A sewer contractor reopens side connections after relining, and grinds off protruding taps, roots and deposits, in pipes too small for a person. He needs a self-propelled, tethered electric pipe cutter, in its large-pipe set-up. A crew of two lowers it down a manhole, drives it to the work from a van and cuts by camera. They must see the cutter and the wall around it, and must clear a dirty view without bringing the machine back.

The same core also serves smaller sewers with other fittings, so everything that belongs only to large pipes must come off. The machine stands in sewage and grit, and is washed down after each shift. If it dies in the pipe, it is drawn out by its tether.

The van, the reel, the controller and the 19 mm tether exist. The tether brings power, CAN and coaxial video.

| Need | Target or limit |
|---|---|
| Yearly volume | 60 |
| Pipe bore | 457 mm (18 in) to 610 mm (24 in), bare or with a liner of up to 10 mm |
| Core without large-pipe fittings | passes a 225 mm ring |
| Length without tether plug | at most 1,100 mm |
| Mass | at most 50 kg |
| Cutting power and speed | 1 kW, up to 12,000 rpm |
| Cutting force | 6.3 kg (62 N) at the cutter, anywhere round the wall, with the machine standing steady |
| Cutter thread | M14 x 2 |
| Travel | at least 7 m/min, against 150 N of tether drag |
| Tether pull at the tail | 5 kN |
| Supply | 300 V DC, at most 1,300 W |
| Sealing | IP68 |

## Design

**Standing in a round pipe**

The core has to pass a 225 mm ring, yet the set-up has to work in a 610 mm bore. Larger wheels on the body's own axles are the simple answer. To lift the body 104 mm more than a 165 mm wheel does, they would need a diameter of 373 mm, and with axles 300 mm apart they would overlap. I use four drop-down geared legs instead, 120 mm between shafts, leaning 30 degrees outward. They lift the body by 120 × cos 30 = 104 mm and stretch the wheelbase from 300 to 420 mm, which I want because the cutter hangs about 410 mm ahead of the front wheels.

The tyres touch the pipe at their outer edges, 169 mm from the middle plane and 185 mm below the axis on which the head rolls. The crown therefore stands R + √(R² − 169²) − 185 above that axis: 198 mm in a bare 18 in pipe and 373 mm in a 24 in one. The cutter must cover that span.

One 60 W gearmotor drives all four wheels. A second would find no room, because the roll, brace and travel motors already fill the body's length. Its 8 N m passes a 2:1 bevel pair to the rear axle, five idlers to the front axle, and 32, 40 and 48 teeth in each leg. That gives 8 × 2 × 1.5 = 24 N m at the wheels. The edge that a tyre runs on in a round pipe is 150 mm across, so this is 320 N of pull before gear losses. The axle's 26 rpm becomes 17.3 rpm at the wheel, so 8.2 m/min. If one wheel takes the whole 36 N m peak, its 72 mm gear sees 1,000 N; over a 10 mm face at module 1.5 that is about 185 MPa at the weakest tooth root of the leg, against about 300 MPa for case-hardened 16MnCr5 in an idler.

**Reaching the wall all round**

The head rolls endlessly, and an arm lifts the cutter. A plain swinging arm would tip the cutter by the full 59 degrees of lift. Four 210 mm links in a parallelogram keep the spindle at right angles to the roll axis, and carry the cutter from 189 to 391 mm off the roll axis.

At the cutter's 22 mm radius, 62 N is 1.36 N m, and at 7,000 rpm that is 1 kW. Above this speed the power stays at 1 kW and the torque falls, to 0.8 N m at 12,000 rpm. A frameless motor drives the spindle directly through a 10 mm hexagon, so no gears run at 12,000 rpm. The long spindle is a bolted extension, and comes off for small pipes.

With the arm level, the lift needs 62 × 0.21 = 13 N m for the cut and about 8 N m for arm and spindle. Spur gears would need a brake. I use a worm against a bronze sector, cut as part of a 38-tooth wheel: 3.5 × 38 at a little under one third efficiency gives 42 N m. Its lead angle of 5 degrees locks as long as friction stays above about 0.08, and the 231:1 gearmotor stands behind it. The upper links are pressed on hexagons of the sector's shaft.

At full reach the roll drive needs 62 × 0.391 = 24 N m for the cut and about 7 N m for the arm's weight. The gearmotor's 12 N m through 14 and 40 teeth leaves 33 N m after losses, which is enough: at the crown, where the reach is greatest, the weight has no lever, so in the pipe the two never pass about 26 N m. Spur gears run back, so this motor has a brake. Two 35 mm bearings, 25 mm apart, carry the overhang: (62 × 0.37 + about 21 N m of weight) / 0.025 is about 1.8 kN on the rear one, and a little more on the front one.

Cutting at the crown pushes the nose down and lifts the tail. A flat lever on the body's back swings a roller up against the crown, driven by the same worm set. Its 200 mm arm pushes with about 320 N in an 18 in pipe. At the 60 degree stop it pushes 650 N, 1.1 kN at peak; further up, the force would climb toward toggle. It braces bores up to about 489 mm. A lever for a 24 in pipe would have to be about 340 mm long, and would stand out some 120 mm behind the tail when folded.

**The body, its materials and its leads**

A tub with a top cover would hide the gears down a narrow slot. I split the body along its middle plane instead. The far half carries boards, motors and every lead, and the near half only bearings, bushes, idlers, seals and plugs, so it comes off without unplugging anything. All four collar screws sit in the far half, so the head stays on.

At 60 a year I mill and turn nearly everything. The body is brass C360: it machines freely, carries the boards' heat to the water, and its weight helps grip and holds the tail down. Legs, mast and motor housing are aluminium 6061, to stay under 50 kg. Drum, nose and links are stainless steel 303; shafts that run under lip seals are hardened 420. Life in sewage isn't shown: ammonia can crack brass, and brass eats aluminium where the anodising is scratched, so plating and insulated joints have to be worked out. The tyres are rubber, cured onto their hubs. The guard round the lift's sector is printed in PA12, because it is a thin U with no load.

The camera stands on a mast held by two screws. Under the mast's foot lies a 16 mm riser, which comes out for a lined 18 in pipe. The camera rolls endlessly and tilts from −100 to +160 degrees. Tilting it right back draws its curved window under a rubber lip, which cleans it in the pipe.

Power and signals cross to the head by a capsule slip ring with four 10 A and twenty 2 A ways; the spindle takes 6.8 A. Two keyed connectors lie in the drum. The spindle and camera leads run on from there in one length through glands, so the nose slides off along them. Static joints have O-rings, cord or sealant. Axles, wheels, head and spindle have lip seals, the pivot shafts and the camera's axes O-rings, and the body is filled with dry gas through a valve.

For assembly I fit boards, drives, tail and collar to the open far half, plug in the leads, then close the near half. Drum, lift drive, nose, arm and mast follow. The legs are built separately, tied in pairs by bars and slid onto the axles. Taking them off again, with the mast and the long spindle, leaves the core.

**Verdict on each target**

- Pipe bore: bare 18 in is met, with 8 mm between folded cutter and crown. With a 10 mm liner the crown drops to 172 mm, too low for the long spindle's 189 mm and for the corners of the camera's fork, which reach 143 + 37 = 180 mm as it rolls. So each machine needs a second spindle extension, 25 mm shorter, which leaves 172 − 164 = 8 mm; it isn't in the model yet. The crew also takes out the mast's riser and fits two M5 x 16 screws, which leaves 172 − (180 − 16) = 8 mm over the camera. The lined 18 in pipe stays open until that extension is drawn. The controller then stops the lift at 30 degrees, because at full lift the motor's plug would strike the lowered camera; the cutter still reaches 164 + 109 = 273 mm, and the pipe's floor lies 437 − 172 = 265 mm off the roll axis. The view from there has to be checked; the long extension and the riser stay for 24 in. The 24 in pipe is met, lined or bare, with 17 mm of reach beyond the bare crown.
- Core: met. The axle ends need a 153 mm ring, the folded roller 173 mm, and the lower edge of the cutting motor 220 mm with the arm right down, less with it raised a little. The lowering loop is soft, and needs 203 mm if it stands up.
- Length: met, 949 mm with the arm level, against 1,100 mm.
- Mass: met. I budget 38.2 kg; the tally of pieces runs nearer 42.5 kg. That is 417 N on the lowering loop, whose two stops hold 2 kN each.
- Power, speed and cutter thread: met, but the motor cools only through its housing, so it cuts in spells and a thermistor stops it. How long a spell lasts must be calculated, and the buyer asked if it will do.
- Cutting force: the drives give it all round, up to 7,000 rpm. For cuts at the crown, steadiness is met by the brace up to 489 mm: in an 18 in pipe it gives 320 × 0.32 = 102 N m against the cut's 62 × 0.41 = 25 N m. For cuts at the sides, the tyres' sideways hold is to be worked out and tested. In a 24 in pipe the machine stands unbraced, and I estimate that the tail lifts at about 90 N against the rated 62; to be tested, and ballasted if it lifts sooner.
- Travel: speed is met, at 8.2 m/min. Pulling 150 N needs a friction of 150 / (38.2 × 9.81) = 0.40, to be tested on a slimy wall; if it slips, the tread or the weight must change.
- Tether pull: met. With the socket 13 mm above the screws' centre, the worst of four M5 takes about 1.7 kN, or 120 MPa; even the softest stainless screws, A2-50, yield at 210 MPa.
- Supply: met at the drives' rated loads, with about 1,260 W: 3.7 A for the spindle is 1,110 W, and the other drives, cameras and lamps take about 150 W. If all the small drives peaked at once, the limit would be passed for moments. The controller then cuts the spindle's current, and some of its power, to hold the whole to 1,300 / 300 = 4.3 A.
- Sealing: to be tested, by a leak test on every machine. The buyer has yet to name IP68's depth and time, and the wash-down's jets, which it leaves out, need their own test.
- View: the camera can point at the cutter, which lies 15 degrees above it when folded and 63 at full lift. How much wall the lens shows, and how well the lip clears grease, isn't known: the lens has to be chosen and both tried. Above 45 degrees of lift the links straddle the camera, so it must be held level; this includes the crown of a 24 in pipe.

Besides the lined 18 in pipe, one miss remains. The worms have no hand release, so a machine that dies with arm or brace raised comes out that way. With the cutter in a side connection it catches there, and the tether can't draw it out. No machine may be delivered until arm and brace each have a catch that opens when the supply is cut, and a spring that folds them slowly, since the van's stop button opens the catch too and a hand may be between the links. Springs and room have to be worked out, and the pull-out tested. The model doesn't have these catches and springs yet.

design.py (build123d, millimetres) builds the pieces and their assembly, and ends with product, the parts list, where each made piece names the folder of its shop programs. Its other words: bodies: what moves as one, the first standing still; joins: how the copies of a body hold; joints: a tree, each at 0 in the pose drawn; stops: copies that meet at the end of a range; loops: pins that close a linkage; couples: gears, screws, belts and cables; rolls: how it runs on the floor; cables: drawn only; order: each copy with the way it comes from, and how far; show: about six seconds of the product at work; along: threaded on before the wire is fixed; yearly: how many are made in a year; spec: the ratings, loads, sizes and flows of such a product; drives: what moves each axis; tools: tool points with their payload. Part 1 of 5:

FILE: design.py
"""Self-propelled electric pipe cutter in its large-pipe set-up: extensions, large wheels, camera mast, long spindle."""

from functools import cache
from math import acos, asin, atan, atan2, cos, degrees, hypot, pi, radians, sin, sqrt, tan

from build123d import *


# Sizes of the body are measured from the front axle (x, rearward) and from the roll axis (y, z).
NEAR, FAR = -1, 1
SIDES = (NEAR, FAR)

# Fits, on diameter
PRESS, RUN, LEAD_IN, END_FLOAT = 0.04, 0.05, 0.5, 0.2
RING_FIT, SHAFT_FIT = 0.02, 0.01  # ball bearings: N7 in the housing (H7 where the ring floats), m5 on the shaft
GEAR_FIT, PIN_FIT = 0.01, 0.005  # M6 and k5, for the C3 bearings that are tight on both rings
DOWEL_FIT, SMALL_DOWEL_FIT, DOWEL_DEPTH = 0.03, 0.02, 7  # under size where a dowel is pressed, over size where it slips
PITCH = {2: 0.4, 2.5: 0.45, 3: 0.5, 4: 0.7, 5: 0.8, 6: 1, 8: 1.25, 14: 2}
CLEAR = {2: 2.4, 2.5: 2.9, 3: 3.4, 4: 4.5, 5: 5.5, 6: 6.6, 8: 9}
COUNTERBORE = {3: 6.5, 4: 8, 5: 9.5, 6: 11}

# Wheels and drop-down extensions; "out" is the distance from the middle plane
WHEEL_D, TYRE_OUT, TYRE_W, TYRE_GROOVES, TYRE_GROOVE_W = 165, 135, 34, 18, 5
HUB_D, HUB_FACE, HUB_BORE, HUB_PILOT = 100, 172, 32, 76
WHEEL_PCD, WHEEL_SCREWS, WHEEL_SCREW_SEAT = 63, 5, 165
ADAPTER_D, ADAPTER_OUT, ADAPTER_DISC, ADAPTER_FLOOR = 90, 85, 104, 111
LEG_LENGTH, LEG_LEAN, LEG_TOP_R, LEG_FOOT_R, LEG_WALL = 120, 30, 34, 45, 6
CASE_BACK, CASE_FLOOR, CASE_FACE, LID_FACE, LID_BOSS = 45, 52, 69, 76, 84
LUG_ALONG, LUG_R, LUG_SEAT = (10, 106), 4, 55.5
TIE_BOSS, REGISTER = (84, 29), (58, 39)
TAIL_BOSS, TAIL_BEARING = (38, 26.5), 29  # on the case's back, for the wheel shaft's inner bearing
LID_CAP, LID_RING_MARK, WHEEL_BOSS = (42, 34, 4.5), (18, 0.3), (44, 3)
PRY_NOTCH = (10, 1.6, 0.8)
LEG_GEAR_OUT, LEG_GEAR_W, LEG_TEETH = 54.5, 10, (32, 40, 48)
MODULE, BACKLASH, FINE_BACKLASH = 1.5, 0.12, 0.08
LEG_IDLER = MODULE * (LEG_TEETH[0] + LEG_TEETH[1]) / 2
TIE_W, TIE_H, TIE_END = 10, 20, -83
CROSS_L, CROSS_T, CROSS_SCREWS, CROSS_BODY_SCREW = 91, 6, (46, 86), (56, 9)
STAY_W, STAY_TOP, STAY_SCREW = 24, -103, 7.5
WHEEL_SHAFT_END, WHEEL_TURNS = ADAPTER_FLOOR - 0.5, (132, 157)
LEG_FLARE = asin((LEG_FOOT_R - LEG_TOP_R) / LEG_LENGTH)
LUGS = [(x, way * round((LEG_TOP_R + x * sin(LEG_FLARE)) / cos(LEG_FLARE) + 0.8, 1)) for x in LUG_ALONG for way in SIDES]

# Body
AXLE_Z, AXLE_SPACING, AXLE_D, AXLE_END = -6, 300, 15, 75.5
AXLES = (0, AXLE_SPACING)
ROLL_HEIGHT = WHEEL_D / 2 + LEG_LENGTH * cos(radians(LEG_LEAN)) - AXLE_Z
BODY_FRONT, BODY_REAR, HALF_W, HALF_H, SHOULDER_Y, SHOULDER_Z = -72, 342, 38, 51, 26, 35
DECK_X, DECK_Z, LEDGE_X, LEDGE_Y = 156, 46.5, (120, 290), 26
RIB_PITCH, RIB_GROOVES, RIB_GROOVE_W, RIB_DEPTH, RIB_X = 8, 8, 5, 2, (-55, 336)
BOSS_D, BOSS_FACE = 50, 50
BOSS_STEP = (46.9, 2.7)  # gland of the O-ring in the extension's register
PLUG_X, PLUG_Z = (78, 222), 2
INDEX_SLOT = (-100, -64, 7, 4)
SEAM_SEAT = 22
SEAM_SCREWS = [(-40, 47), (77, 47), (194, 42.3), (311, 42.3), (-40, -47), (77, -47), (194, -47), (311, -47)]
SEAM_DOWELS = [(20, -47), (250, -47)]
ROOM_DEPTH, ROOM_FRONT, ROOM_TOP, ROOM_LOW, ROOM_R, SEAT_Y = 30, -60.5, 40, 27, 33, 21
ROOM_FLOOR = AXLE_Z - ROOM_R
CORD_D, CORD_GROOVE, THIN_GROOVE = 2, (2.6, 1.55), (2, 1.15)
AXLE_TEETH, IDLER_TEETH, IDLER_COUNT, TRAIN_Y, TRAIN_W = 40, 32, 5, -19, 10
TRAIN_HUB_D, TRAIN_HUB_Y = 24, -9
GUARD_T, GUARD_SCREWS = 1, [(94, -35), (170, -35)]
IDLER_X = [MODULE * ((AXLE_TEETH + IDLER_TEETH) / 2 + k * IDLER_TEETH) for k in range(IDLER_COUNT)]
IDLER_SEAT, LEG_PIN_SEAT = 22, 16
BEVEL_TEETH, BEVEL_FACE, BEVEL_SEAT = (18, 36), 8, 11
TRACTION_FACE, TRACTION_T, TRACTION_FOOT, TRACTION_SHAFT, TRACTION_TOP = 260, 11, -17, 17, 33.5
TRACTION_SCREWS, TRACTION_DOWELS = [[(TRACTION_FACE + TRACTION_T / 2, AXLE_Z + way * z) for way in SIDES] for z in (23, 12)]
YOKE_FACE, YOKE_BACK, YOKE_END, YOKE_H, YOKE_FENCE = TRACTION_FACE + TRACTION_T, 286, 289.5, 46, (5.5, 8)
YOKE_SCREWS, YOKE_DOWELS = [[(y, AXLE_Z + way * z) for way in SIDES] for y, z in ((-9, 17.5), (3.5, 18))]
PINION_ROOM, PINION_NOSE = 31, 281.3
BOARD_Y, BOARD_T = 28, 1.6
CONTROL_BOARD, CONTROL_HOLES = (49, -11, 74, 44), (56, 34)  # middle, size and hole spacing
INVERTER_BOARD, INVERTER_HOLES = (216, -6, 82, 63), (72, 53)
PIN_ROOM, INVERTER_PAD = 3, (80, 36)
CONTROL_SOCKETS = {"J1": (-18, 13), "J2": (33, -7), "J3": (14.5, 16), "J4": (13, -18), "J5": (-33, -5), "J6": (-10, -18), "J7": (-33, 8), "J8": (1.5, 16), "J9": (33, 6)}
INVERTER_SOCKETS = {"J1": (20.5, 25.5), "J2": (0, 24.5), "J3": (-18, 25.5), "J4": (-37.3, -14)}
SUPPLY_PEG = (4.25, 1.75, 1.8)  # place from the middle of the inverter's J1, and diameter, of the hole for its peg; Molex Mega-Fit
BRICK, BRICK_HOLES, BRICK_Z = (58, 23, 11), 50, -7  # eighth-brick format
TIE_TOP, TIE_HALF, LEAN = -HALF_H - CROSS_T, AXLE_SPACING / 2 - TIE_END, radians(LEG_LEAN)
TIE_SCREWS = [(TIE_BOSS[0] * sin(LEAN) + way * TIE_BOSS[1] * cos(LEAN), AXLE_Z - TIE_BOSS[0] * cos(LEAN) + way * TIE_BOSS[1] * sin(LEAN)) for way in SIDES]
STAY_X = AXLE_SPACING / 2 + TIE_SCREWS[0][0]
CROSS_BODY_X = (TIE_END + CROSS_BODY_SCREW[0], AXLE_SPACING - TIE_END - CROSS_BODY_SCREW[0])

# Collar, roll drive and tail
COLLAR_FRONT, COLLAR_D, COLLAR_FLAT, COLLAR_TOP = -114, 101, -82.5, (-86, 49)
COLLAR_PILOT, COLLAR_END, COLLAR_RING = 64, -65.5, -69  # its O-ring lies round the pilot
COLLAR_SCREWS = [(y, way * z) for y, z in ((7, 43), (19, 39.5)) for way in SIDES]  # all in the far half, so that the near half comes off with the head in place
ROLL_BEARINGS, ROLL_FLANGE, ROLL_FLANGE_D, ROLL_PCD = (-103, -78), -122, 55, 37
ROLL_SEAL, SEAL_LEAD_IN, SLIP_RING, SLIP_CORE = COLLAR_FRONT + 7, (2.5, 30), (25, 60), (8, 8)
ROLL_TEETH, ROLL_SHIFT, ROLL_MOTOR_ANGLE, ROLL_GEAR_X, ROLL_GEAR_W = (40, 14), 0.4, 60, -59, 13  # module 1
ROLL_MOTOR = (sum(ROLL_TEETH) / 2 * cos(radians(ROLL_MOTOR_ANGLE)), sum(ROLL_TEETH) / 2 * sin(radians(ROLL_MOTOR_ANGLE)))
ROLL_MOTOR_FACE, ROLL_T, ROLL_FOOT, ROLL_JOURNAL = -19, 26, 9, (12, 25)
ROLL_SCREWS, ROLL_DOWELS = [[(ROLL_MOTOR_FACE - ROLL_T / 2 + way * 8, z) for way in SIDES for z in rows] for rows in ((-13, -31), (-22,))]
HOME_R, HOME_ANGLE, HOME_THREAD = 15.2, 135, 10
COLLAR_SCREW_SINK, SOCKET_INSERT, KEY_HOLE = 9, 40, (36, -25)
LEAD_TUBE, TUBE_SEAT, LEAD_SLOT = (7.5, 10, 26), (9.8, 10), (6.4, 222)
TAIL_EARTH, BODY_EARTH, DRUM_EARTH, EARTH_TAP = (-12, -6), (167.5, 23), (-129.5, 0, 33), 7
LUG_T, LUG_REACH, LUG_H, FLAT_LUG_H = 0.8, 6.3, 7, 2.6
VALVE_X, VALVE_SEAT, VALVE_POCKET = -94, 41, (19, 22)
ANCHOR_X, ANCHOR_Z, ANCHOR_SCREW_X, ANCHOR_SCREW_Z = (-82, -60), (-14, 22), -76.5, (-7, 15)
LOOP_X, LOOP_R, LOOP_TOP, LOOP_D = -68, 46, 100, 3.2
LOOP_STOP = (2.4, 7, 12)  # swaged on the bare rope
TAIL_END, TAIL_Z, TAIL_PILOT, TAIL_SPIGOT, TAIL_RING, TAIL_SCREW_SEAT = 369, -3, 52, 4, 60, 346
TAIL_SCREWS = [(y * 20, TAIL_Z + z * 37) for y in SIDES for z in SIDES]
SOCKET_Z, SOCKET_SEAT, SOCKET_D, SOCKET_L = 10, 357, 32, 71
SOCKET_KEY, SOCKET_FLATS = (4, 12.5), (28, 43, 56)
REAR_CAMERA_Z, REAR_CAMERA_SEAT = -18, 356
EYE_Y, EYE_Z, EYE_SEAT = 26, -4, 364
WINDOW, WINDOW_DEPTH, WINDOW_SCREWS = [(345, -27), (354, -27), (365, 2), (365, 15), (345, 15)], 3, [(349, 10), (350, -19)]

# Head and arm
DRUM_D, DRUM_REAR, DRUM_FRONT, DRUM_FLOOR, HEAD_W, DRUM_FLAT = 100, -114.5, -186, -133.5, 31, -158
DRUM_SCREW_SEAT, DRUM_HOLE, DRUM_ROOF = ROLL_FLANGE - 5.5, 22, 40
SHIELD_R, SHIELD_Y, SHIELD_Z, SHIELD_T, SHIELD_GAP = 42.2, (7.5, 8.7), (-8, 12, 31), 1, 0.2  # the sector's guard
NOSE_PLATE, NOSE_FRONT, NOSE_TOP, CAP_END = -192, -254, 11, -286
HUMP_FRONT, HUMP_W, HUMP_TOP = -219, 25, 31
NOSE_SCREWS, NOSE_SCREW_SEAT, PLATE_SCREWS, PLATE_TAP = (24, -33), -236, (17, 40), 7.2
SPINDLE_GLAND, CAMERA_GLAND = (23, -2), (9, 3)
NOSE_CONNECTOR, LIFT_CONNECTOR = (-180, 18.5, 0, 15, 28), (-176, -17, -3.5, 9, 24)  # place, diameter and length
UPPER_PIVOT, LOWER_PIVOT, LINK_LENGTH, ARM_DROOP, LIFT_RANGE = (-173, 25), (-222, -11), 210, 17, 59
LINK_Y, LINK_T, LINK_EYE, PIN_D, PIN_THREAD, HEX = 32, 10, 11, 10, 9.7, 12
UPPER_HOLES, LOWER_HOLES, LOWER_BAR = (92, 133, 174), (59, 99, 140), 2
ARM_RUN, ARM_DROP = LINK_LENGTH * cos(radians(ARM_DROOP)), LINK_LENGTH * sin(radians(ARM_DROOP))
UPPER_TIP, LOWER_TIP = [(x - ARM_RUN, z - ARM_DROP) for x, z in (UPPER_PIVOT, LOWER_PIVOT)]
CHEEK_Y, CHEEK_SINK, CHEEK_SCREWS = 21, 5, [(2, 17), (19, 17)]
CHEEK_DOWELS = [(9, 5), (30, 22)]

# Worm drive, the same for lift and stabiliser
WORM_MODULE, WORM_D, WORM_TEETH, SECTOR_TEETH, SECTOR_W, SECTOR_HEX = 2, 23, 38, 10, 14, 16
WORM_LEAD, WORM_LENGTH, WORM_PLAY, SECTOR_PLAY = pi * WORM_MODULE, 36, 0.04, 0.08
SECTOR_R, SECTOR_TIP, SECTOR_PITCH, THROAT_R = WORM_MODULE * WORM_TEETH / 2, 40.6, 360 / WORM_TEETH, 10
SECTOR_HALF, WORM_OFFSET = SECTOR_PITCH * SECTOR_TEETH / 2, WORM_D / 2 + SECTOR_R
THROAT_CENTRE = SECTOR_R + WORM_MODULE + THROAT_R
WORM_BEARING, WORM_FACE, WORM_END, WORM_PCD, WORM_HOUSING_D = 25, -42, 39.5, 19, 36
LIFT_REST, LEVER_REST, WINDOW_FLOOR = ARM_DROOP, 30, 10  # at these angles each pivot shaft is the same from both ends
HOUSING_SCREW, HOUSING_SEAT = 8, (6.2, 1.5)
SHAFT_D, SHAFT_RING_Y, BUSH_D, SLOT_W = 15, 20, 20, 9
BLOCK_ENDS, BLOCK_FACE, BLOCK_SINK, BLOCK_TOP, FENCE_TOP = (-37, 35.5), 17, 6, 25.5, 34.2
BLOCK_SCREWS, BLOCK_DOWELS = [[(x, z) for x in BLOCK_ENDS] for z in (20, -12)]
WORM_Z = UPPER_PIVOT[1] - WORM_OFFSET
WORM_GROOVE = (WORM_D / 2 - 1.25 * WORM_MODULE, WORM_LEAD / 2 + WORM_PLAY - 2.5 * WORM_MODULE * tan(radians(20)))
LIFT_SECTOR, LEVER_SECTOR = LIFT_REST - 90, -LEVER_REST - 90
STOP_PIN, STOP_R, STOP_NOTCH = (6, 40), 23, (8, 2.7)  # a notch in the sector's front edge meets the pin at full lift
STOP_EDGE, STOP_GAP = radians(LIFT_SECTOR - SECTOR_HALF - LIFT_RANGE), STOP_PIN[0] / 2 - STOP_NOTCH[1]
LIFT_STOP = (UPPER_PIVOT[0] + STOP_R * cos(STOP_EDGE) + STOP_GAP * sin(STOP_EDGE), UPPER_PIVOT[1] + STOP_R * sin(STOP_EDGE) - STOP_GAP * cos(STOP_EDGE))

# Stabiliser
LEVER_PIVOT, LEVER_RANGE, LEVER_ARM_Y, LEVER_ARM_T = (132, 31), 60, 27.5, 8
LEVER_STOP = LEVER_SECTOR + SECTOR_HALF + LEVER_RANGE  # the sector's rear edge meets the body well short of toggle, where the roller presses 650 N, 1.1 kN at peak
BRICK_X = LEVER_PIVOT[0] + sum(BLOCK_ENDS) / 2  # the converter lies on the worm block's back, between its pads
LEVER_X, LEVER_UNDER, LEVER_SCREW_X, LEVER_SCREW_Y = (160, 332), 43, (181, 231), 31.5
TONGUE_END, TONGUE_TIP, TONGUE_R = 349, 48, 10
ROLLER, ROLLER_FORK_X, ROLLER_FORK_W, ROLLER_SCREWS, ROLLER_SLOT = (328, 70), 297, 14, (302, 8.5), (307, 10.4)
UNDER_SCREWS, UNDER_TAP = (324, 10), 7.5  # two screws from below keep the fork from being prised up
ROLLER_HEAD, ROLLER_SHOULDER = (10, 3), 18
LEVER_SCREW_SEAT, ROLLER_SCREW_SEAT = LEVER_UNDER + 3, HALF_H + 2

# Spindle, measured from its axis and the top of the motor housing
HOLDER_PIVOT = (45, -30)
SPINDLE = (LOWER_TIP[0] - HOLDER_PIVOT[0], LOWER_TIP[1] - HOLDER_PIVOT[1])
MOTOR_D, MOTOR_DEPTH, HOLDER_END = 86, 59, 80
PLUG, PLUG_ROOM = (68, 10, -40), 13  # its seat lies under the holder's end, so that it passes below the camera
LEAD_DROP, MOTOR_EARTH, EARTH_FLOOR, MOTOR_EARTH_TAP = 3.5, (18.5, 17), -49, 6.3
STATOR_D, STATOR_SEAT, STATOR_L, MOTOR_FLOOR = 70, -40, 22, -47.5
LID_D, LID_T, LID_PCD, LID_SCREWS = 88, 6, 78, 6
LID_SPIGOT, LID_RING, WAVE_H = -9, -6.5, 1
FLANGE_W, FLANGE_TOP, FLANGE_SCREWS = 56, 14, 43
TUBE_D, TUBE_FOOT, TUBE_TOP, TUBE_THREAD = 41, 67, 186, 35
TUBE_HOLE_Z, TUBE_HOLE = 173, (4, 2.5)
FOOT_BEARING, NOSE_BEARING = 20, 165
NUT_SEAT = NOSE_BEARING + 14
NUT_PILOT, NUT_TOP, SLINGER, DRIVE_HEX, DRIVE_END = NUT_SEAT + 6, NUT_SEAT + 12, (29.4, NUT_SEAT + 7.3), 10, 25
CUTTER_SEAT, CUTTER_HUB, CUTTER_H, CUTTER_D, CUTTER_TEETH, BLADE_ANGLE = 207, 5, 15, 44, 6, 18
FACE_TIP, FACE_TIP_ANGLES = (11, 17, 3), (120, 300)
CUTTER_BASE, STEM_D, STEM_FLATS, NOSE_NOTCH = CUTTER_SEAT + CUTTER_HUB, 15.8, (13, NUT_SEAT + 14, CUTTER_SEAT - 3), (5, TUBE_TOP + 1.7)

# Camera and mast
CAMERA = (-296, 143)
MAST_RISE = 16  # the riser under the mast comes out for a lined 18 in pipe
MAST_FRONT, MAST_BACK, MAST_HEAD_BACK, MAST_W, MAST_FOOT_TOP, MAST_SCREWS = -224, -212, -195, 30, HUMP_TOP + MAST_RISE + 6, (-203, 19.5)
MAST_STEP = (MAST_BACK - 2, 75)
NECK_FRONT, NECK_SCREWS, BACK_SCREWS = -228, (-219, 18), (25, CAMERA[1] - 5)
NECK_TOP, NECK_SEAT = CAMERA[1] + 17, CAMERA[1] + 11
NECK_BORE, NECK_LEAD_IN = 14.1, (1.2, 20)  # length and angle of the lead-in for the shaft's O-ring, ISO 3601-2
FORK_R, FORK_W, FORK_ARM, FORK_GAP, FORK_STEP, FORK_END = 22, 30, 28, 18.3, 56, 67.5
BARREL_D, BARREL_W, GLASS_D, GLASS_T = 40, 36, 23, 1.6
BARREL_SEAM, CAMERA_EDGE = (13.5, 1.1, 0.4), 1
COVER_SCREWS, WIPER_Z, WIPER_SCREWS = (16.5, 13), 17, (27, 9)
FORK_TOP_SCREW, FORK_SIDE_SCREW = (40, 22), (62, 0)
TILT_TEETH, TILT_W, TILT_WALL, TRUNNION_RING = 33, 3, 24.3, 21  # module 1
TILT_RANGE, TILT_PIN, TILT_STOP, TILT_GROOVE = (-100, 160), (9, 210), (2.5, 6), 3
MODULE_SEAT, LEAD_ROOM, LEAD_WAY, LEAD_WAY_DEPTH = 8, 13, (7.5, 4), 34
PAN_MODULE, PAN_TEETH, PAN_W, PAN_BORE, PAN_FLOOR, PAN_MOTOR_FACE = 0.5, 27, 4.5, 9.5, -206.5, -204  # one to one, so that the motor's encoder reads the fork's angle
PAN_OFFSET = PAN_MODULE * PAN_TEETH
MICRO_PCD, MAST_GLAND = 12, (-201.5, CAMERA[1] - 15)
SHAFT_REAR, MICRO_RING, MICRO_CORE = PAN_FLOOR - 0.4, (6.5, 13), (3, 4)
LAMP_BOARD, LAMP_SEAT, LAMP_PADS = (22.6, 8.6, 1), -12.5, (6.4, 12)

# Holes that lighten the gears (number, circle, diameter), holes for a pin spanner (spacing, diameter), and depths of blind threads
AXLE_GEAR_HOLES, LEG_IDLER_HOLES, OUTPUT_GEAR_HOLES, MAGNET_HOLE = (6, 36, 12), (8, 41, 7), (6, 45, 16), (3.1, 2)
SIDE_PLUG_HEAD, SIDE_PLUG_HOLES, BEARING_PLUG_H, BEARING_PLUG_HOLES, NUT_HOLES = 4, (9, 2), 6, (18, 3), (23.5, 3)
COLLAR_TAP, TAIL_TAP, BELLY_TAP, WHEEL_TAP, SHAFT_TAP, PIVOT_TAP, GUIDE_TAP, NECK_TAP, STAY_TAP, LID_TAP = 8.5, 9.5, 7.2, 15.5, 11, 11.5, 11.5, 8.5, 11.5, 7.2

# Keys, DIN 6885, and gearmotors: diameter, length, pilot, number of screws, their circle and size, shaft
KEY_DEPTH = {5: 3, 6: 3.5}
TRAIN_KEY, BEVEL_KEY, LEG_KEY, OUTPUT_KEY, ADAPTER_KEY = (-29.5, -9.5), (12, 28), (55, 73), (55, 67), (88, 108)
ROLL_KEY = (ROLL_GEAR_X + 0.5, ROLL_GEAR_X + 12.5)
TRACTION_MOTOR = (36, 86, 22, 4, 28, 3, 8)
ROLL_GEARMOTOR = (32, 105, 20, 4, 26, 3, 8)
WORM_MOTOR = (26, 66, 12, 4, WORM_PCD, 3, 8)
MICRO_MOTOR = (18, 12, 0, 2, MICRO_PCD, 2, 3)
BEARINGS = {"6000": (10, 26, 8), "6001": (12, 28, 8), "6002": (15, 32, 9), "6801": (12, 21, 5), "6805": (25, 37, 7), "6903": (17, 30, 7), "6904": (20, 37, 9), "6907": (35, 55, 10), "7001": (12, 28, 8)}
NEEDLES = {"HK0808": (8, 12, 8), "HK1210": (12, 16, 10)}

CUT, KEEP = Mode.SUBTRACT, Mode.INTERSECT


# Places: each has its z along the named axis, and is turned about it by an angle


def on_x(x, y, z, way=1, turn=0):
    return Plane((x, y, z), (0, cos(radians(turn)), sin(radians(turn))), (way, 0, 0)).location


def on_y(x, y, z, way=1, turn=0):
    return Plane((x, y, z), (cos(radians(turn)), 0, sin(radians(turn))), (0, way, 0)).location


def on_z(x, y, z, way=1, turn=0):
    return Plane((x, y, z), (cos(radians(turn)), sin(radians(turn)), 0), (0, 0, way)).location


def polar(r, angle):
    return r * cos(radians(angle)), r * sin(radians(angle))


def circle_of(count, pcd, start=0):
    return [polar(pcd / 2, start + 360 * k / count) for k in range(count)]


def corners_of(x, y, across, high):
    return [(x + i * across / 2, y + j * high / 2) for i in SIDES for j in SIDES]


def meshing(turn, teeth, toward, other):
    """The angle of a gear with `other` teeth that meshes in the direction `toward` with one that stands at `turn`."""
    return toward + 180 + (180 - (turn - toward) * teeth) / other


# Sketches


def chamfered(corners):
    """The points of a polygon whose corners (u, v, chamfer) are cut off."""
    points = []
    for k, corner in enumerate(corners):
        here = Vector(*corner[:2])
        if len(corner) > 2:
            points += [here + (Vector(*corners[j % len(corners)][:2]) - here).normalized() * corner[2] for j in (k - 1, k + 1)]
        else:
            points.append(here)
    return points


def section(*corners):
    """Half section of a turned piece; a corner is (diameter, z) or (diameter, z, chamfer)."""
    points = chamfered([(d / 2, *rest) for d, *rest in corners])
    return Face(Wire.make_polygon([(p.X, 0, p.Y) for p in points]))


def groove(d, root, z0, z1):
    return [(d, z0), (root, z0), (root, z1), (d, z1)]


def outline(*corners):
    """A closed outline; a corner is (u, v) or (u, v, radius)."""
    with BuildSketch() as sketch:
        add(Face(Wire.make_polygon([c[:2] for c in corners])))
        for u, v, radius in (c for c in corners if len(c) > 2):
            fillet(sketch.vertices().sort_by_distance((u, v, 0))[0], radius)
    return sketch.sketch


def oblong(u0, u1, v0, v1, radius=0):
    return outline(*[(u, v, radius) if radius else (u, v) for u, v in ((u0, v0), (u1, v0), (u1, v1), (u0, v1))])


def disc(u, v, d):
    with BuildSketch() as sketch:
        with Locations((u, v)):
            Circle(d / 2)
    return sketch.sketch


def slot(u0, u1, v, width):
    with BuildSketch() as sketch:
        with Locations(((u0 + u1) / 2, v)):
            SlotOverall(abs(u1 - u0), width)
    return sketch.sketch


def hexagon(across, turn=0):
    with BuildSketch() as sketch:
        RegularPolygon(across / 2, 6, major_radius=False, rotation=turn)
    return sketch.sketch


def flat_depth(d):
    return 1 if d > 4 else 0.5


def d_bore(d):
    """Bore for a motor's shaft with a flat."""
    with BuildSketch() as sketch:
        Circle(d / 2 + 0.02)
        add(oblong(d / 2 + 0.02 - flat_depth(d), d, -d, d), mode=CUT)
    return sketch.sketch


def teardrop(r0, r1, length):
    """Two circles on the u axis and their tangents."""
    angle = degrees(acos((r0 - r1) / length))
    (u0, v0), (u1, v1) = polar(r0, angle), polar(r1, angle)
    with BuildSketch() as sketch:
        with BuildLine():
            ThreePointArc((u0, v0), (-r0, 0), (u0, -v0))
            Line((u0, -v0), (length + u1, -v1))
            ThreePointArc((length + u1, -v1), (length + r1, 0), (length + u1, v1))
            Line((length + u1, v1), (u0, v0))
        make_face()
    return sketch.sketch


def blended(radius, *shapes, less=(), inward=False):
    """Shapes joined, less others, with their sharp outer (or inward) corners rounded."""
    with BuildSketch() as sketch:
        for shape in shapes:
            add(shape)
        for shape in less:
            add(shape, mode=CUT)
        face, sharp = sketch.face(), []
        for vertex in face.vertices():
            here = Vector(vertex)
            ways = [e % 0 if (e @ 0 - here).length < 1e-5 else -(e % 1) for e in face.edges() if not e.is_closed and min((e @ t - here).length for t in (0, 1)) < 1e-5]
            if len(ways) == 2 and (ways[0] + ways[1]).length > 0.05 and face.is_inside(here + (ways[0] + ways[1]).normalized() * 0.05) != inward:
                sharp.append(vertex)
        if sharp:
            fillet(sharp, radius)
    return sketch.sketch


def flank(module, teeth, shift=0, backlash=BACKLASH):
    """Radius and half angle (degrees) of a 20 degree involute tooth at its root, foot, middle and tip."""
    pitch_r, pressure = module * teeth / 2, radians(20)
    base, root, tip = pitch_r * cos(pressure), pitch_r + module * (shift - 1.25), pitch_r + module * (shift + 1)
    half = (module * (pi / 2 + 2 * shift * tan(pressure)) - backlash) / (2 * pitch_r) + tan(pressure) - pressure
    foot = max(base, root + module / 10)
    return [(r, degrees(half - tan(a := acos(min(base / r, 1))) + a)) for r in (root, foot, (foot + tip) / 2, tip)]


@cache
def toothed(module, teeth, shift=0, backlash=BACKLASH):
    """Outline of a spur gear, with a tooth on +u."""
    rows, edges = flank(module, teeth, shift, backlash), []
    for k in range(teeth):
        rise, fall = ([polar(r, 360 * k / teeth + way * a) for r, a in rows] for way in SIDES)
        edges += [Edge.make_line(*rise[:2]), Edge.make_three_point_arc(*rise[1:]), Edge.make_line(rise[3], fall[3])]
        edges += [Edge.make_three_point_arc(*fall[:0:-1]), Edge.make_line(fall[1], fall[0])]
        edges.append(Edge.make_line(fall[0], polar(rows[0][0], 360 * (k + 1) / teeth - rows[0][1])))
    return Face(Wire(edges))


# Features


def prism(axis, sketch, start, end, mode=Mode.ADD):
    """Extrudes a sketch along an axis. Its u, v are y, z along "x"; x, z along "y"; x, y along "z"."""
    plane, way = {"x": (Plane.YZ, (1, 0, 0)), "y": (Plane.XZ, (0, 1, 0)), "z": (Plane.XY, (0, 0, 1))}[axis]
    extrude(Location(Vector(way) * min(start, end)) * (plane * sketch), amount=abs(end - start), dir=way, mode=mode)


def turned(place, *corners, mode=Mode.ADD):
    """A round feature about the z of a place."""
    add(place * Solid.revolve(section(*corners), 360, Axis.Z), mode=mode)


def drill(places, *steps, lead=0, above=0):
    """Stepped holes, (diameter, depth) from the mouth down; `above` also clears what stands over the mouth."""
    corners, top = [(0, above), (steps[0][0] + 2 * lead, above)], -lead
    corners += [(steps[0][0] + 2 * lead, 0)] if lead and above else []
    for d, depth in steps:
        corners += [(d, top), (d, -depth)] if (d, top) != corners[-1] else [(d, -depth)]
        top = -depth
    tool = Solid.revolve(section(*corners, (0, top)), 360, Axis.Z)
    add([place * tool for place in places], mode=CUT)


def tap(places, d, depth, pitch=None):
    """Blind threads, with their tap drill two and a half pitches deeper."""
    pitch = pitch or PITCH[d]
    drill(places, (d, depth), (round((d - pitch) * 20) / 20, depth + 2.5 * pitch))


def dowel_holes(places, d, pressed):
    drill(places, (d - DOWEL_FIT if pressed else d + DOWEL_FIT, DOWEL_DEPTH))


def countersink(places, d, depth, above=0):
    drill(places, (CLEAR[d], depth), lead=(2.24 * d - CLEAR[d]) / 2, above=above)


def spanner_holes(holes, z):
    """Places, diameter and depth of two holes for a pin spanner."""
    spacing, d = holes
    return [Pos(way * spacing / 2, 0, z) for way in SIDES], (d, d)


def keyseat(z0, z1, d, width, turn=0):
    """DIN 6885 keyseat in a shaft along z."""
    extrude(Rot(0, 0, turn) * Plane((d / 2 - KEY_DEPTH[width], 0, 0), (0, 0, 1), (1, 0, 0)).location * slot(z0, z1, 0, width), amount=d / 2, mode=CUT)


def keyway(z0, z1, d, width):
    """DIN 6885 keyway in a hub along z."""
    prism("z", oblong(0, keyway_top(d, width), -width / 2, width / 2), z0, z1, CUT)


def keyway_top(d, width):
    return d / 2 + width - KEY_DEPTH[width] + 0.3


def key_at(z0, z1, d, width):
    return Plane((d / 2 - KEY_DEPTH[width], 0, (z0 + z1) / 2), (0, 0, 1), (1, 0, 0)).location


# Bought parts


@cache
def make_cap_screw(d, length):
    """ISO 4762."""
    head, key = {2: (3.8, 1.5), 2.5: (4.5, 2), 3: (5.5, 2.5), 4: (7, 3), 5: (8.5, 4), 6: (10, 5), 8: (13, 6)}[d]
    with BuildPart() as screw:
        revolve(section((0, -length), (d, -length, d / 10), (d, 0), (head, 0), (head, d, d / 10), (0, d)))
        prism("z", hexagon(key), 0.45 * d, d, CUT)
    return screw.part


@cache
def make_button_screw(d, length):
    """ISO 7380."""
    head, high, key = {2.5: (4.7, 1.4, 1.5), 3: (5.7, 1.65, 2), 4: (7.6, 2.2, 2.5), 5: (9.5, 2.75, 3), 6: (10.5, 3.3, 4)}[d]
    with BuildPart() as screw:
        revolve(section((0, -length), (d, -length, d / 10), (d, 0), (head, 0), (head, high / 5), (0.8 * head, 0.7 * high), (1.25 * key, high), (0, high)))
        prism("z", hexagon(key), 0.3 * high, high, CUT)
    return screw.part


@cache
def make_sunk_screw(d, length):
    """ISO 10642."""
    with BuildPart() as screw:
        revolve(section((0, -length), (d, -length, d / 10), (d, -0.62 * d), (2.24 * d, 0), (0, 0)))
        prism("z", hexagon({2: 1.3, 2.5: 1.5, 3: 2, 4: 2.5}[d]), -0.45 * d, 0, CUT)
    return screw.part


@cache
def make_set_screw(d, length):
    """ISO 4026."""
    with BuildPart() as screw:
        revolve(section((0, -length), (d, -length, d / 10), (d, 0), (0, 0)))
        prism("z", hexagon(d / 2), -0.52 * d, 0, CUT)
    return screw.part


@cache
def make_roller_pin():
    """Shoulder screw with a low head."""
    (head, high), end = ROLLER_HEAD, ROLLER_HEAD[1] - 2 * ROLLER_FORK_W
    with BuildPart() as screw:
        revolve(section((0, end), (5, end, 0.5), (5, -ROLLER_SHOULDER), (5.98, -ROLLER_SHOULDER), (5.98, 0), (head, 0), (head, high, 0.3), (0, high)))
        prism("z", hexagon(3), 0.8, high, CUT)
    return screw.part


@cache
def make_ring(bore, d, width, edge=0):
    """Washers, sleeves and spacers."""
    edges = (edge,) if edge else ()
    with BuildPart() as ring:
        revolve(section((bore, 0, *edges), (d, 0, *edges), (d, width, *edges), (bore, width, *edges)))
    return ring.part


@cache
def make_dowel(d, length):
    with BuildPart() as pin:
        revolve(section((0, 0), (d, 0, d / 10), (d, length, d / 10), (0, length)))
    return pin.part


@cache
def make_inner_ring(size):
    bore, d, width = BEARINGS[size]
    split = bore + 0.32 * (d - bore)
    with BuildPart() as ring:
        revolve(section((bore, 0, 0.3), (split, 0), *groove(split, split - 0.8, 0.35 * width, 0.65 * width), (split, width), (bore, width, 0.3)))
    return ring.part


@cache
def make_outer_ring(size):
    """With its seals and balls, which stand in the groove of the inner ring."""
    bore, d, width = BEARINGS[size]
    split, race = bore + 0.32 * (d - bore) + 0.1, bore + 0.75 * (d - bore)
    with BuildPart() as ring:
        revolve(section((split, 0.3), (race, 0.3), (race, 0), (d, 0, 0.3), (d, width, 0.3), (race, width), (race, width - 0.3), (split, width - 0.3), *groove(split, split - 0.8, 0.65 * width - 0.05, 0.35 * width + 0.05)))
    return ring.part


@cache
def make_needle_bearing(size):
    """Drawn cup; its needles run on the shaft itself."""
    bore, d, width = NEEDLES[size]
    return make_ring(bore + 0.03, d, width, 0.3)


@cache
def make_o_ring(bore, cord):
    with BuildPart() as ring:
        Torus((bore + cord) / 2, cord / 2)
    return ring.part


@cache
def make_lip_seal(shaft, d, width):
    """Double-lip shaft seal; its open side is at z = 0."""
    wall = (d - shaft) / 4
    with BuildPart() as seal:
        revolve(section((shaft - 0.3, 0.8), (shaft + wall, 0.8), (shaft + wall, 0.6 * width), (d - wall, 0.6 * width), (d - wall, 0), (d, 0, 0.3), (d, width, 0.3), (shaft - 0.3, width), (shaft - 0.3, width - 0.6), (shaft + 0.6, width / 2), (shaft - 0.3, 1.4)))
    return seal.part


@cache
def make_key(width, length):
    """DIN 6885 A."""
    with BuildPart() as key:
        prism("z", slot(-length / 2, length / 2, 0, width), 0, width)
    return key.part


def motor_holes(count, pcd):
    return circle_of(count, pcd, 45 if count == 4 else 0)


@cache
def make_gearmotor(d, length, pilot, count, pcd, screw, shaft):
    """Case of a gearmotor: planetary head, motor and encoder cap behind the face at z = 0."""
    with BuildPart() as case:
        nose = [(shaft + 0.2, 1.5), (pilot, 1.5, 0.3), (pilot, 0)] if pilot else [(shaft + 0.2, 0)]
        revolve(section((0, -4), (shaft + 0.2, -4), *nose, (d, 0, 0.4), (d, -0.45 * length), (d - 1, -0.45 * length), (d - 1, -0.85 * length), (d - 2, -0.85 * length), (d - 2, -length, 0.5), (0, -length)))
        drill([Pos(x, y) for x, y in motor_holes(count, pcd)], (screw, 1.8 * screw))
    return case.part


@cache
def make_motor_shaft(d, length, flat=0, tang=0):
    """Output shaft of a gearmotor, with a flat or a tang."""
    with BuildPart() as shaft:
        revolve(section((0, -4), (d, -4), (d, length, 0.3), (0, length)))
        if flat:
            prism("z", oblong(d / 2 - flat_depth(d), d, -d, d), length - flat, length, CUT)
        for way in SIDES if tang else ():
            prism("z", oblong(way * tang / 2, way * d, -d, d), length - 6, length, CUT)
    return shaft.part


def bevel_teeth(teeth, mate):
    """Straight bevel teeth, whose cone's apex is the origin. Gives the heights of their front and back faces."""
    cone, reach = atan(teeth / mate), MODULE * hypot(teeth, mate) / 2
    virtual = teeth / cos(cone)
    rows = [(cone + atan((r - MODULE * virtual / 2) / reach), a / cos(cone)) for r, a in flank(MODULE, virtual, 0, 0.2)]
    side = [(slope, -a) for slope, a in rows] + rows[::-1]
    rim = lambda z: Face(Wire.make_polygon([(*polar(z * tan(slope), 360 * k / teeth + a), z) for k in range(teeth) for slope, a in side]))
    spot = lambda far, slope: (2 * far / cos(slope - cone) * sin(slope), far / cos(slope - cone) * cos(slope))
    low, high = rows[0][0] - 0.03, rows[-1][0] + 0.02
    toe, heel = spot(reach - BEVEL_FACE, low), spot(reach, low)
    loft([rim(spot(reach - BEVEL_FACE, high)[1] - 0.5), rim(heel[1] + 0.5)], ruled=True)
    revolve(section((0, toe[1]), toe, spot(reach - BEVEL_FACE, high), spot(reach, high), heel, (0, heel[1])), mode=KEEP)
    return toe[1], heel[1]


@cache
def make_bevel_gear():
    with BuildPart() as wheel:
        bevel_teeth(*BEVEL_TEETH[::-1])
        revolve(section((0, BEVEL_SEAT), (28, BEVEL_SEAT), (28, ROOM_DEPTH - 1), (20, ROOM_DEPTH - 1), (20, ROOM_DEPTH), (0, ROOM_DEPTH)))
        prism("z", disc(0, 0, AXLE_D), 0, ROOM_DEPTH, CUT)
        keyway(0, ROOM_DEPTH, AXLE_D, 5)
    return wheel.part


@cache
def make_bevel_pinion():
    """Its hub runs in a ball bearing, which takes the thrust, and its nose in a needle bearing."""
    end, collar, shoulder, back = [AXLES[1] - x for x in (YOKE_END - 0.2, PINION_NOSE - 0.3, YOKE_FACE, TRACTION_FACE + 2)]
    with BuildPart() as wheel:
        toe, heel = bevel_teeth(*BEVEL_TEETH)
        revolve(section((0, end), (8, end, LEAD_IN), (8, collar), (11, collar), (11, toe + 1), (14.8, heel - 1), (14.8, shoulder), (12 + PIN_FIT, shoulder), (12 + PIN_FIT, back, 0.3), (0, back)))
        prism("z", d_bore(TRACTION_MOTOR[-1]), AXLES[1] - TRACTION_FACE - TRACTION_SHAFT - 0.5, back, CUT)
    return wheel.part


@cache
def make_lock_nut():
    """KM7, M35 x 1.5."""
    with BuildPart() as nut:
        revolve(section((35, 0), (41, 0), (52, 2.5), (52, 8, 0.5), (35, 8)))
        with PolarLocations(26, 4):
            Box(4, 5, 20, mode=CUT)
    return nut.part


@cache
def make_slip_ring():
    """Capsule slip ring: the case turns with the head."""
    (d, length), bore = SLIP_RING, SLIP_CORE[0] + 0.2
    with BuildPart() as case:
        revolve(section((0, 0), (d, 0, 0.5), (d, length, 0.5), (bore, length), (bore, length - 10), (0, length - 10)))
    return case.part


@cache
def make_slip_ring_core():
    (d, proud), length = SLIP_CORE, SLIP_RING[1]
    with BuildPart() as core:
        revolve(section((0, length - 10), (d, length - 10), (d, length + proud, 0.5), (0, length + proud)))
    return core.part


@cache
def make_home_switch():
    with BuildPart() as switch:
        revolve(section((0, -ROLL_T), (5, -ROLL_T), (5, 0), (7, 0), (7, 6), (0, 6)))
    return switch.part


@cache
def make_earth_lug(high=LUG_H):
    """Ring terminal, bent up at a right angle, or flat."""
    with BuildPart() as lug:
        prism("z", teardrop(4, 2, LUG_REACH), 0, LUG_T)
        prism("z", disc(LUG_REACH, 0, 3.6), LUG_T, high)
        drill([Pos(0, 0, LUG_T)], (4.3, LUG_T))
    return lug.part


@cache
def make_connector(d, length):
    """Keyed plug and socket in a lead, mated."""
    with BuildPart() as pair:
        revolve(section((0, 0), (d, 0, d / 8), *groove(d, d - 1, length / 2 - 0.5, length / 2 + 0.5), (d, length, d / 8), (0, length)))
    return pair.part


@cache
def make_brick():
    length, width, high = BRICK
    with BuildPart() as brick:
        prism("z", oblong(-length / 2, length / 2, -width / 2, width / 2, 1), 0, high)
        drill([Pos(way * BRICK_HOLES / 2, 0, high) for way in SIDES], (6.5, high - 6), (CLEAR[3], high))
    return brick.part


@cache
def make_thermal_pad():
    with BuildPart() as pad:
        with BuildSketch():
            Rectangle(*INVERTER_PAD)
        extrude(amount=ROOM_DEPTH - BOARD_Y + 0.3)
    return pad.part


@cache
def make_fill_valve():
    with BuildPart() as valve:
        revolve(section((2, -6), (8, -6, 0.5), (8, 0), (6, 0), (6, 9, 0.5), (2, 9)))
        prism("z", hexagon(11), 0, 4.5)
        prism("z", disc(0, 0, 2), -1, 3, CUT)
    return valve.part


@cache
def make_gland():
    """Short cable gland, M10 x 1."""
    with BuildPart() as gland:
        revolve(section((0, -5), (10, -5, 0.5), (10, 0), (11, 0), (11, 11, 1.5), (0, 11)))
        prism("z", hexagon(12), 0, 3)
        prism("z", disc(0, 0, 6), -5, 11, CUT)
    return gland.part


@cache
def make_motor_plug():
    """Sealed right-through plug of the spindle lead, M16 x 1.5, with its red grip."""
    with BuildPart() as plug:
        revolve(section((6, -8), (16, -8, 1), (16, 0), (22, 0, 1), (22, 18), (16, 34), (6, 34)))
    return plug.part


@cache
def make_plug_ferrule():
    with BuildPart() as ferrule:
        revolve(section((6, 34), (14, 34), (14, 40), (10, 43), (6, 43)))
    return ferrule.part


@cache
def make_lowering_loop():
    """Its coat is stripped where the stops are swaged on."""
    core, _, bare = LOOP_STOP
    with BuildPart() as loop:
        with BuildLine(Plane.YZ) as path:
            Line((-LOOP_R, ANCHOR_Z[0]), (-LOOP_R, LOOP_TOP - LOOP_R))
            ThreePointArc((-LOOP_R, LOOP_TOP - LOOP_R), (0, LOOP_TOP), (LOOP_R, LOOP_TOP - LOOP_R))
            Line((LOOP_R, LOOP_TOP - LOOP_R), (LOOP_R, ANCHOR_Z[0]))
        sweep(Pos(0, -LOOP_R, ANCHOR_Z[0]) * disc(0, 0, LOOP_D), path.wire())
        for way in SIDES:
            prism("z", disc(0, way * LOOP_R, core), ANCHOR_Z[0] - bare, ANCHOR_Z[0])
    return loop.part


@cache
def make_eye_bolt():
    with BuildPart() as bolt:
        revolve(section((0, -11), (8, -11, 0.8), (8, 0), (14, 0), (14, 3), (9, 6), (0, 6)))
        with Locations(on_y(0, 0, 12.5)):
            Torus(8, 2.5)
    return bolt.part


@cache
def make_rear_camera():
    """Sealed bullet camera with its lamps, M12 x 1."""
    with BuildPart() as camera:
        revolve(section((0, -10), (12, -10, 0.5), (12, 0), (15, 0), (15, 13, 1), (9, 13), (9, 12), (0, 12)))
    return camera.part


@cache
def make_socket_insert():
    """Insert of the tether connector: power, CAN and coaxial video round the earth pin, which makes first. Its key lies in the shell's keyway."""
    width, top = SOCKET_KEY
    with BuildPart() as insert:
        revolve(section((0, 0), (22, 0, 0.5), (22, 16), (2.5, 16), (2.5, 26.5, 0.5), (0, 26.5)))
        prism("z", oblong(0, top - 0.15, 0.05 - width / 2, width / 2 - 0.05), 0, 16)
        with Locations((0, 0, 16)), PolarLocations(6.5, 7, 45, 315):
            Cylinder(1, 8, align=(Align.CENTER, Align.CENTER, Align.MIN))
    return insert.part


@cache
def make_stator():
    """Frameless stator: lamination stack and potted end turns."""
    with BuildPart() as stator:
        revolve(section((46, -6), (65, -6, 1.5), (65, 0), (STATOR_D - 0.04, 0, 0.3), (STATOR_D - 0.04, STATOR_L, 0.3), (65, STATOR_L), (65, STATOR_L + 6, 1.5), (46, STATOR_L + 6), (46, STATOR_L), (43, STATOR_L), (43, 0), (46, 0)))
    return stator.part


@cache
def make_cutter_tip():
    """Carbide tip, with clearance bevels at its side and top."""
    with BuildPart() as tip:
        prism("z", outline((15.6, 0), (CUTTER_D / 2 - 1, 0), (CUTTER_D / 2 - 0.15, 2.5), (15.6, 2.5)), 1, CUTTER_H + 2)
        prism("x", outline((0, CUTTER_H + 1), (2.5, CUTTER_H + 2), (0, CUTTER_H + 3)), 0, CUTTER_D, CUT)
    return tip.part


@cache
def make_face_tip():
    """Carbide tip that cuts the ring between the blade and the outer tips; its top falls away behind the edge."""
    inner, outer, thick = FACE_TIP
    with BuildPart() as tip:
        prism("x", outline((-thick, CUTTER_H - 2), (0, CUTTER_H - 2), (0, CUTTER_H + 2), (-thick, CUTTER_H + 1)), inner, outer)
    return tip.part


@cache
def make_cutter_blade():
    """Carbide plunge blade, bevelled to a ridge."""
    with BuildPart() as blade:
        prism("x", outline((-2, 0), (2, 0), (2, 5), (0, 6.5), (-2, 5)), -12, 12)
    return blade.part


@cache
def make_camera_module():
    with BuildPart() as module:
        revolve(section((0, -MODULE_SEAT), (14.9, -MODULE_SEAT, 0.3), (14.9, 7), (8, 7), (8, 17, 0.5), (0, 17)))
    return module.part


@cache
def make_camera_glass():
    """Window cut from glass tube: flush with the barrel, so that the wiper sweeps it, and evenly thin, so that it is no lens."""
    with BuildPart() as glass:
        prism("x", disc(0, 0, GLASS_D - 0.1), -BARREL_D / 2 - 1, 0)
        prism("y", disc(0, 0, BARREL_D) - disc(0, 0, BARREL_D - 2 * GLASS_T), -BARREL_W, BARREL_W, KEEP)
    return glass.part

def cord_path(upper):
    """Where a cord lies in the seam of the body, from the collar's O-ring to the tail's."""
    x, z = LEVER_PIVOT
    up = 1 if upper else -1
    start, end = up * COLLAR_PILOT / 2, TAIL_Z + up * TAIL_RING / 2
    middle = [(COLLAR_RING, 42.5), (x - 24, 42.5), (x - 14, 47), (x + 11, 47), (x + 22, 36.6), (329, 36.6)] if upper else [(COLLAR_RING, -42), (329, -42)]
    with BuildLine(Plane.XZ) as path:
        FilletPolyline((COLLAR_RING, start), *middle, (BODY_REAR - 3.5, end), (BODY_REAR, end), radius=4)
    return path.wire(), on_z(COLLAR_RING, 0, start, up, 90)


@cache
def make_cord(upper):
    path, start = cord_path(upper)
    with BuildPart() as cord:
        sweep(start * disc(0, 0, CORD_D), path)
    return cord.part


@cache
def make_case_ring():
    """O-ring as it lies in the groove of an extension case."""
    with BuildPart() as ring:
        sweep(on_y(3.6 - LEG_TOP_R, 0, 0) * disc(0, 0, 1.5), teardrop(LEG_TOP_R - 3.6, LEG_FOOT_R - 3.6, LEG_LENGTH).wire())
    return ring.part


def nose_ring_path():
    """Runs round the rooms of drum and nose, and inside their screws."""
    side = [(20.5, WORM_Z - 20.5, 20), (20.5, -20, 10), (28.8, -8, 8), (28.8, 10, 8), (12, 18, 6), (12, 43, 10)]
    return outline(*side, *[(-y, *rest) for y, *rest in side[::-1]])


@cache
def make_nose_ring():
    """O-ring as it lies in the groove of the drum."""
    path = nose_ring_path().wire()
    with BuildPart() as ring:
        sweep(Plane(path @ 0, z_dir=path % 0) * disc(0, 0, 1.5), path)
    return ring.part


# Body


def body_outline(top=HALF_H):
    """The body's section, with chamfered and rounded shoulders."""
    side = [(SHOULDER_Y, -HALF_H, 6), (HALF_W, -SHOULDER_Z), (HALF_W, SHOULDER_Z), (SHOULDER_Y, HALF_H, 6)]
    with BuildSketch() as sketch:
        add(outline(*side, *[(-y, *rest) for y, *rest in side[::-1]]))
        add(oblong(-HALF_W - 1, HALF_W + 1, top, HALF_H + 1), mode=CUT)
    return sketch.sketch


def board_holes(board, spacing):
    return corners_of(*board[:2], *spacing)


def pin_rooms():
    """Pockets for the converter, and behind the pins that stand out of the boards: behind the control board's middle, and on both sides of the inverter's pad."""
    front, rear = [LEVER_PIVOT[0] + x for x in BLOCK_ENDS]
    yield oblong(front + 6, rear - 6, BRICK_Z - 16, BRICK_Z + 19, 3.2)
    x, z, _, high = CONTROL_BOARD
    yield oblong(x + 4.5 - CONTROL_HOLES[0] / 2, x - 4.5 + CONTROL_HOLES[0] / 2, z - high / 2, z + high / 2, 3.2)
    x, z, _, high = INVERTER_BOARD
    for way in SIDES:
        yield oblong(x + 5 - INVERTER_HOLES[0] / 2, x - 5 + INVERTER_HOLES[0] / 2, z + way * INVERTER_PAD[1] / 2, z + way * high / 2, 3.2)


def inverter_seats():
    """They fill the corners of the inverter's bay."""
    (x0, z0), *_, (x1, z1) = board_holes(INVERTER_BOARD, INVERTER_HOLES)
    front, rear = LEVER_PIVOT[0] + BLOCK_ENDS[1] + 6, TRACTION_FACE - 2
    cross = blended(3.2, oblong(front, rear, z0 + 3.5, z1 - 3.5), oblong(x0 + 3.5, x1 - 3.5, ROOM_FLOOR, ROOM_LOW))
    return oblong(front - 1, rear + 1, ROOM_FLOOR - 1, ROOM_LOW + 1) - blended(3.5, cross, inward=True)


def under_lever(places):
    """Places of the stabiliser's worm block, in the body."""
    return [(LEVER_PIVOT[0] + x, LEVER_PIVOT[1] - WORM_OFFSET + z) for x, z in places]


def drive_dowels():
    return ROLL_DOWELS + under_lever(BLOCK_DOWELS) + TRACTION_DOWELS


def sector_slot():
    """Room for the stabiliser's sector. Its roof behind the pivot is the lever's stop."""
    x, z = LEVER_PIVOT
    reach, roof = 36, 34
    return blended(3.5, outline((x - reach, 0, 7.5), (x + reach, 0), (x + reach, z + reach * tan(radians(LEVER_STOP))), (x, z), (x, roof), (x - reach, roof, 7.5)), disc(x, z, 25), inward=True)


def rib_grooves():
    """Start, end and height of each cooling groove; they stop short of the axle bosses and the lever's pivot."""
    for k in range(RIB_GROOVES):
        z = RIB_PITCH * (k - (RIB_GROOVES - 1) / 2)
        stops = [RIB_X[0]]
        for x, middle, r in ((AXLES[0], AXLE_Z, BOSS_D / 2 + 4), (*LEVER_PIVOT, 17), (AXLES[1], AXLE_Z, BOSS_D / 2 + 4)):
            if abs(z - middle) < r:
                gap = round((r * r - (z - middle) ** 2) ** 0.5)
                stops += [x - gap, x + gap]
        stops = (stops + [RIB_X[1]])[: 2 if k == RIB_GROOVES - 1 else None]
        yield from ((a, b, z) for a, b in zip(stops[::2], stops[1::2]) if b - a > 2 * RIB_GROOVE_W)


def body_half(way):
    px, pz = LEVER_PIVOT
    room = outline((ROOM_FRONT, ROOM_FLOOR), (AXLES[1], ROOM_FLOOR), (AXLES[1], ROOM_LOW), (px, ROOM_LOW), (px, pz), (px - 14.8, pz), (px - 14.8, ROOM_TOP), (ROOM_FRONT, ROOM_TOP))
    rear, pivot_boss = disc(AXLES[1], AXLE_Z, 2 * ROOM_R), disc(px, pz, 29.6)
    if way == FAR:
        seat = SEAT_Y
        pads = [oblong(ROLL_MOTOR_FACE - ROLL_T, ROLL_MOTOR_FACE, -50, -3, 2), oblong(TRACTION_FACE - 2, TRACTION_FACE + TRACTION_T, -50, 50)]
        pads += [oblong(px + x - 6, px + x + 6, -50, top, 2) for x, top in zip(BLOCK_ENDS, (8, 50))]
    else:
        seat, pads = BLOCK_FACE, []
    with BuildPart() as half:
        prism("x", body_outline(), BODY_FRONT, BODY_REAR)
        prism("y", oblong(BODY_FRONT, BODY_REAR, -HALF_H, HALF_H), 0, way * HALF_W, KEEP)
        # The deck and ledges that the stabiliser folds onto
        prism("y", outline((DECK_X, DECK_Z, 3.2), (BODY_REAR, DECK_Z), (BODY_REAR, 60), (DECK_X, 60)), 0, way * HALF_W, CUT)
        ledge = outline((LEDGE_X[0], pz), (LEDGE_X[1], pz, 3.2), (LEDGE_X[1], LEVER_UNDER - 0.5), (BODY_REAR, LEVER_UNDER - 0.5), (BODY_REAR, 60), (LEDGE_X[0], 60))
        for pocket in (ledge, disc(px, pz, 2 * (px - LEDGE_X[0]))):
            prism("y", pocket, way * LEDGE_Y, way * HALF_W, CUT)
        for x0, x1, z in rib_grooves():
            prism("y", slot(x0, x1, z, RIB_GROOVE_W), way * (HALF_W - RIB_DEPTH), way * HALF_W, CUT)
        prism("y", oblong(BODY_FRONT - 5, INDEX_SLOT[1], HALF_H - INDEX_SLOT[3], 60, 1.6), 0, way * INDEX_SLOT[2] / 2, CUT)
        # The room inside
        prism("y", blended(7.5, room, rear, less=[pivot_boss]), 0, way * seat, CUT)
        for bay in blended_bays(7.5, [room, rear], [pivot_boss, *pads]):
            prism("y", bay, 0, way * ROOM_DEPTH, CUT)
        prism("y", oblong(px + 20, AXLES[1], 0, 34, 7.5), 0, way * seat, CUT)
        prism("y", sector_slot(), 0, way * SLOT_W, CUT)
        prism("x", disc(0, 0, COLLAR_PILOT + 0.1), BODY_FRONT, ROOM_FRONT + 1, CUT)
        prism("y", oblong(ROOM_FRONT, ROOM_FRONT + 8, -15, 15, 3.2), 0, way * (ROOM_DEPTH + PIN_ROOM), CUT)  # the run-out of that bore
        prism("x", disc(0, TAIL_Z, TAIL_PILOT + 0.1), AXLES[1], BODY_REAR, CUT)
        # Axle bosses, each with a bearing seat, a seal seat and an O-ring for the extension
        for x in AXLES:
            step_d, step = BOSS_STEP[0], BOSS_FACE - BOSS_STEP[1]
            turned(on_y(x, 0, AXLE_Z, way), (0, HALF_W - RIB_DEPTH), (BOSS_D - RUN, HALF_W - RIB_DEPTH), (BOSS_D - RUN, step), (step_d, step), (step_d, BOSS_FACE, 0.3), (0, BOSS_FACE))
        drill([on_y(x, way * ROOM_DEPTH, AXLE_Z, -way) for x in AXLES], (32 - RING_FIT, 9), (24, BOSS_FACE - ROOM_DEPTH - 6), lead=0.3)
        drill([on_y(x, way * BOSS_FACE, AXLE_Z, way) for x in AXLES], (26, 7), lead=LEAD_IN)
        drill([on_y(px, way * LEDGE_Y, pz, way)], (BUSH_D, LEDGE_Y), lead=0.3)
        tap([on_x(BODY_REAR, y, z) for y, z in TAIL_SCREWS if y * way > 0], 5, TAIL_TAP)
        tap([on_z(x, way * CROSS_BODY_SCREW[1], -HALF_H, -1) for x in CROSS_BODY_X], 4, BELLY_TAP)
        dowel_holes([on_y(x, 0, z, -way) for x, z in SEAM_DOWELS], 4, pressed=way == NEAR)
        if way == FAR:
            tap([on_x(BODY_FRONT, y, z, -1) for y, z in COLLAR_SCREWS], 5, COLLAR_TAP)
            for x, z in SEAM_SCREWS:
                prism("y", blended(3.99, disc(x, z, 8), oblong(x - 4, x + 4, z, z * 1.5)), SEAM_SEAT, HALF_W, CUT)
            drill([on_y(x, SEAM_SEAT, z) for x, z in SEAM_SCREWS], (CLEAR[4], SEAM_SEAT))
            for pocket in pin_rooms():
                prism("y", pocket, ROOM_DEPTH, ROOM_DEPTH + PIN_ROOM, CUT)
            holes = board_holes(CONTROL_BOARD, CONTROL_HOLES)
            for boss in (*[disc(x, z, 7) for x, z in holes], inverter_seats()):
                prism("y", boss, BOARD_Y, ROOM_DEPTH)
            tap([on_y(x, BOARD_Y, z, -1) for x, z in holes + board_holes(INVERTER_BOARD, INVERTER_HOLES)], 3, 5.2)
            tap([on_y(x, SEAT_Y, z, -1) for x, z in TRACTION_SCREWS], 4, 8.5)
            tap([on_y(BODY_EARTH[0], SEAT_Y, BODY_EARTH[1], -1)], 4, EARTH_TAP)
            tap([on_y(x, SEAT_Y, z, -1) for x, z in ROLL_SCREWS + under_lever(BLOCK_SCREWS)], 5, 9.5)
            dowel_holes([on_y(x, SEAT_Y, z, -1) for x, z in drive_dowels()], 5, pressed=True)
        else:
            tap([on_y(x, 0, z) for x, z in SEAM_SCREWS], 4, 9.5)
            drill([on_y(x, -ROOM_DEPTH, AXLE_Z) for x in IDLER_X], (IDLER_SEAT, 4.5), lead=0.3)
            drill([on_y(x, -HALF_W, PLUG_Z, -1) for x in PLUG_X], (30, RIB_DEPTH), (12, HALF_W - ROOM_DEPTH))
            for upper in (True, False):
                path, start = cord_path(upper)
                sweep(start * oblong(-CORD_GROOVE[1], 1, -CORD_GROOVE[0] / 2, CORD_GROOVE[0] / 2), path, mode=CUT)
    return half.part


def blended_bays(radius, shapes, less):
    """The bays that are left of a room, each with its corners rounded."""
    with BuildSketch() as sketch:
        add(shapes)
        add(less, mode=CUT)
    return [blended(radius, bay) for bay in sketch.faces()]


@cache
def make_near_half():
    return body_half(NEAR)


@cache
def make_far_half():
    return body_half(FAR)
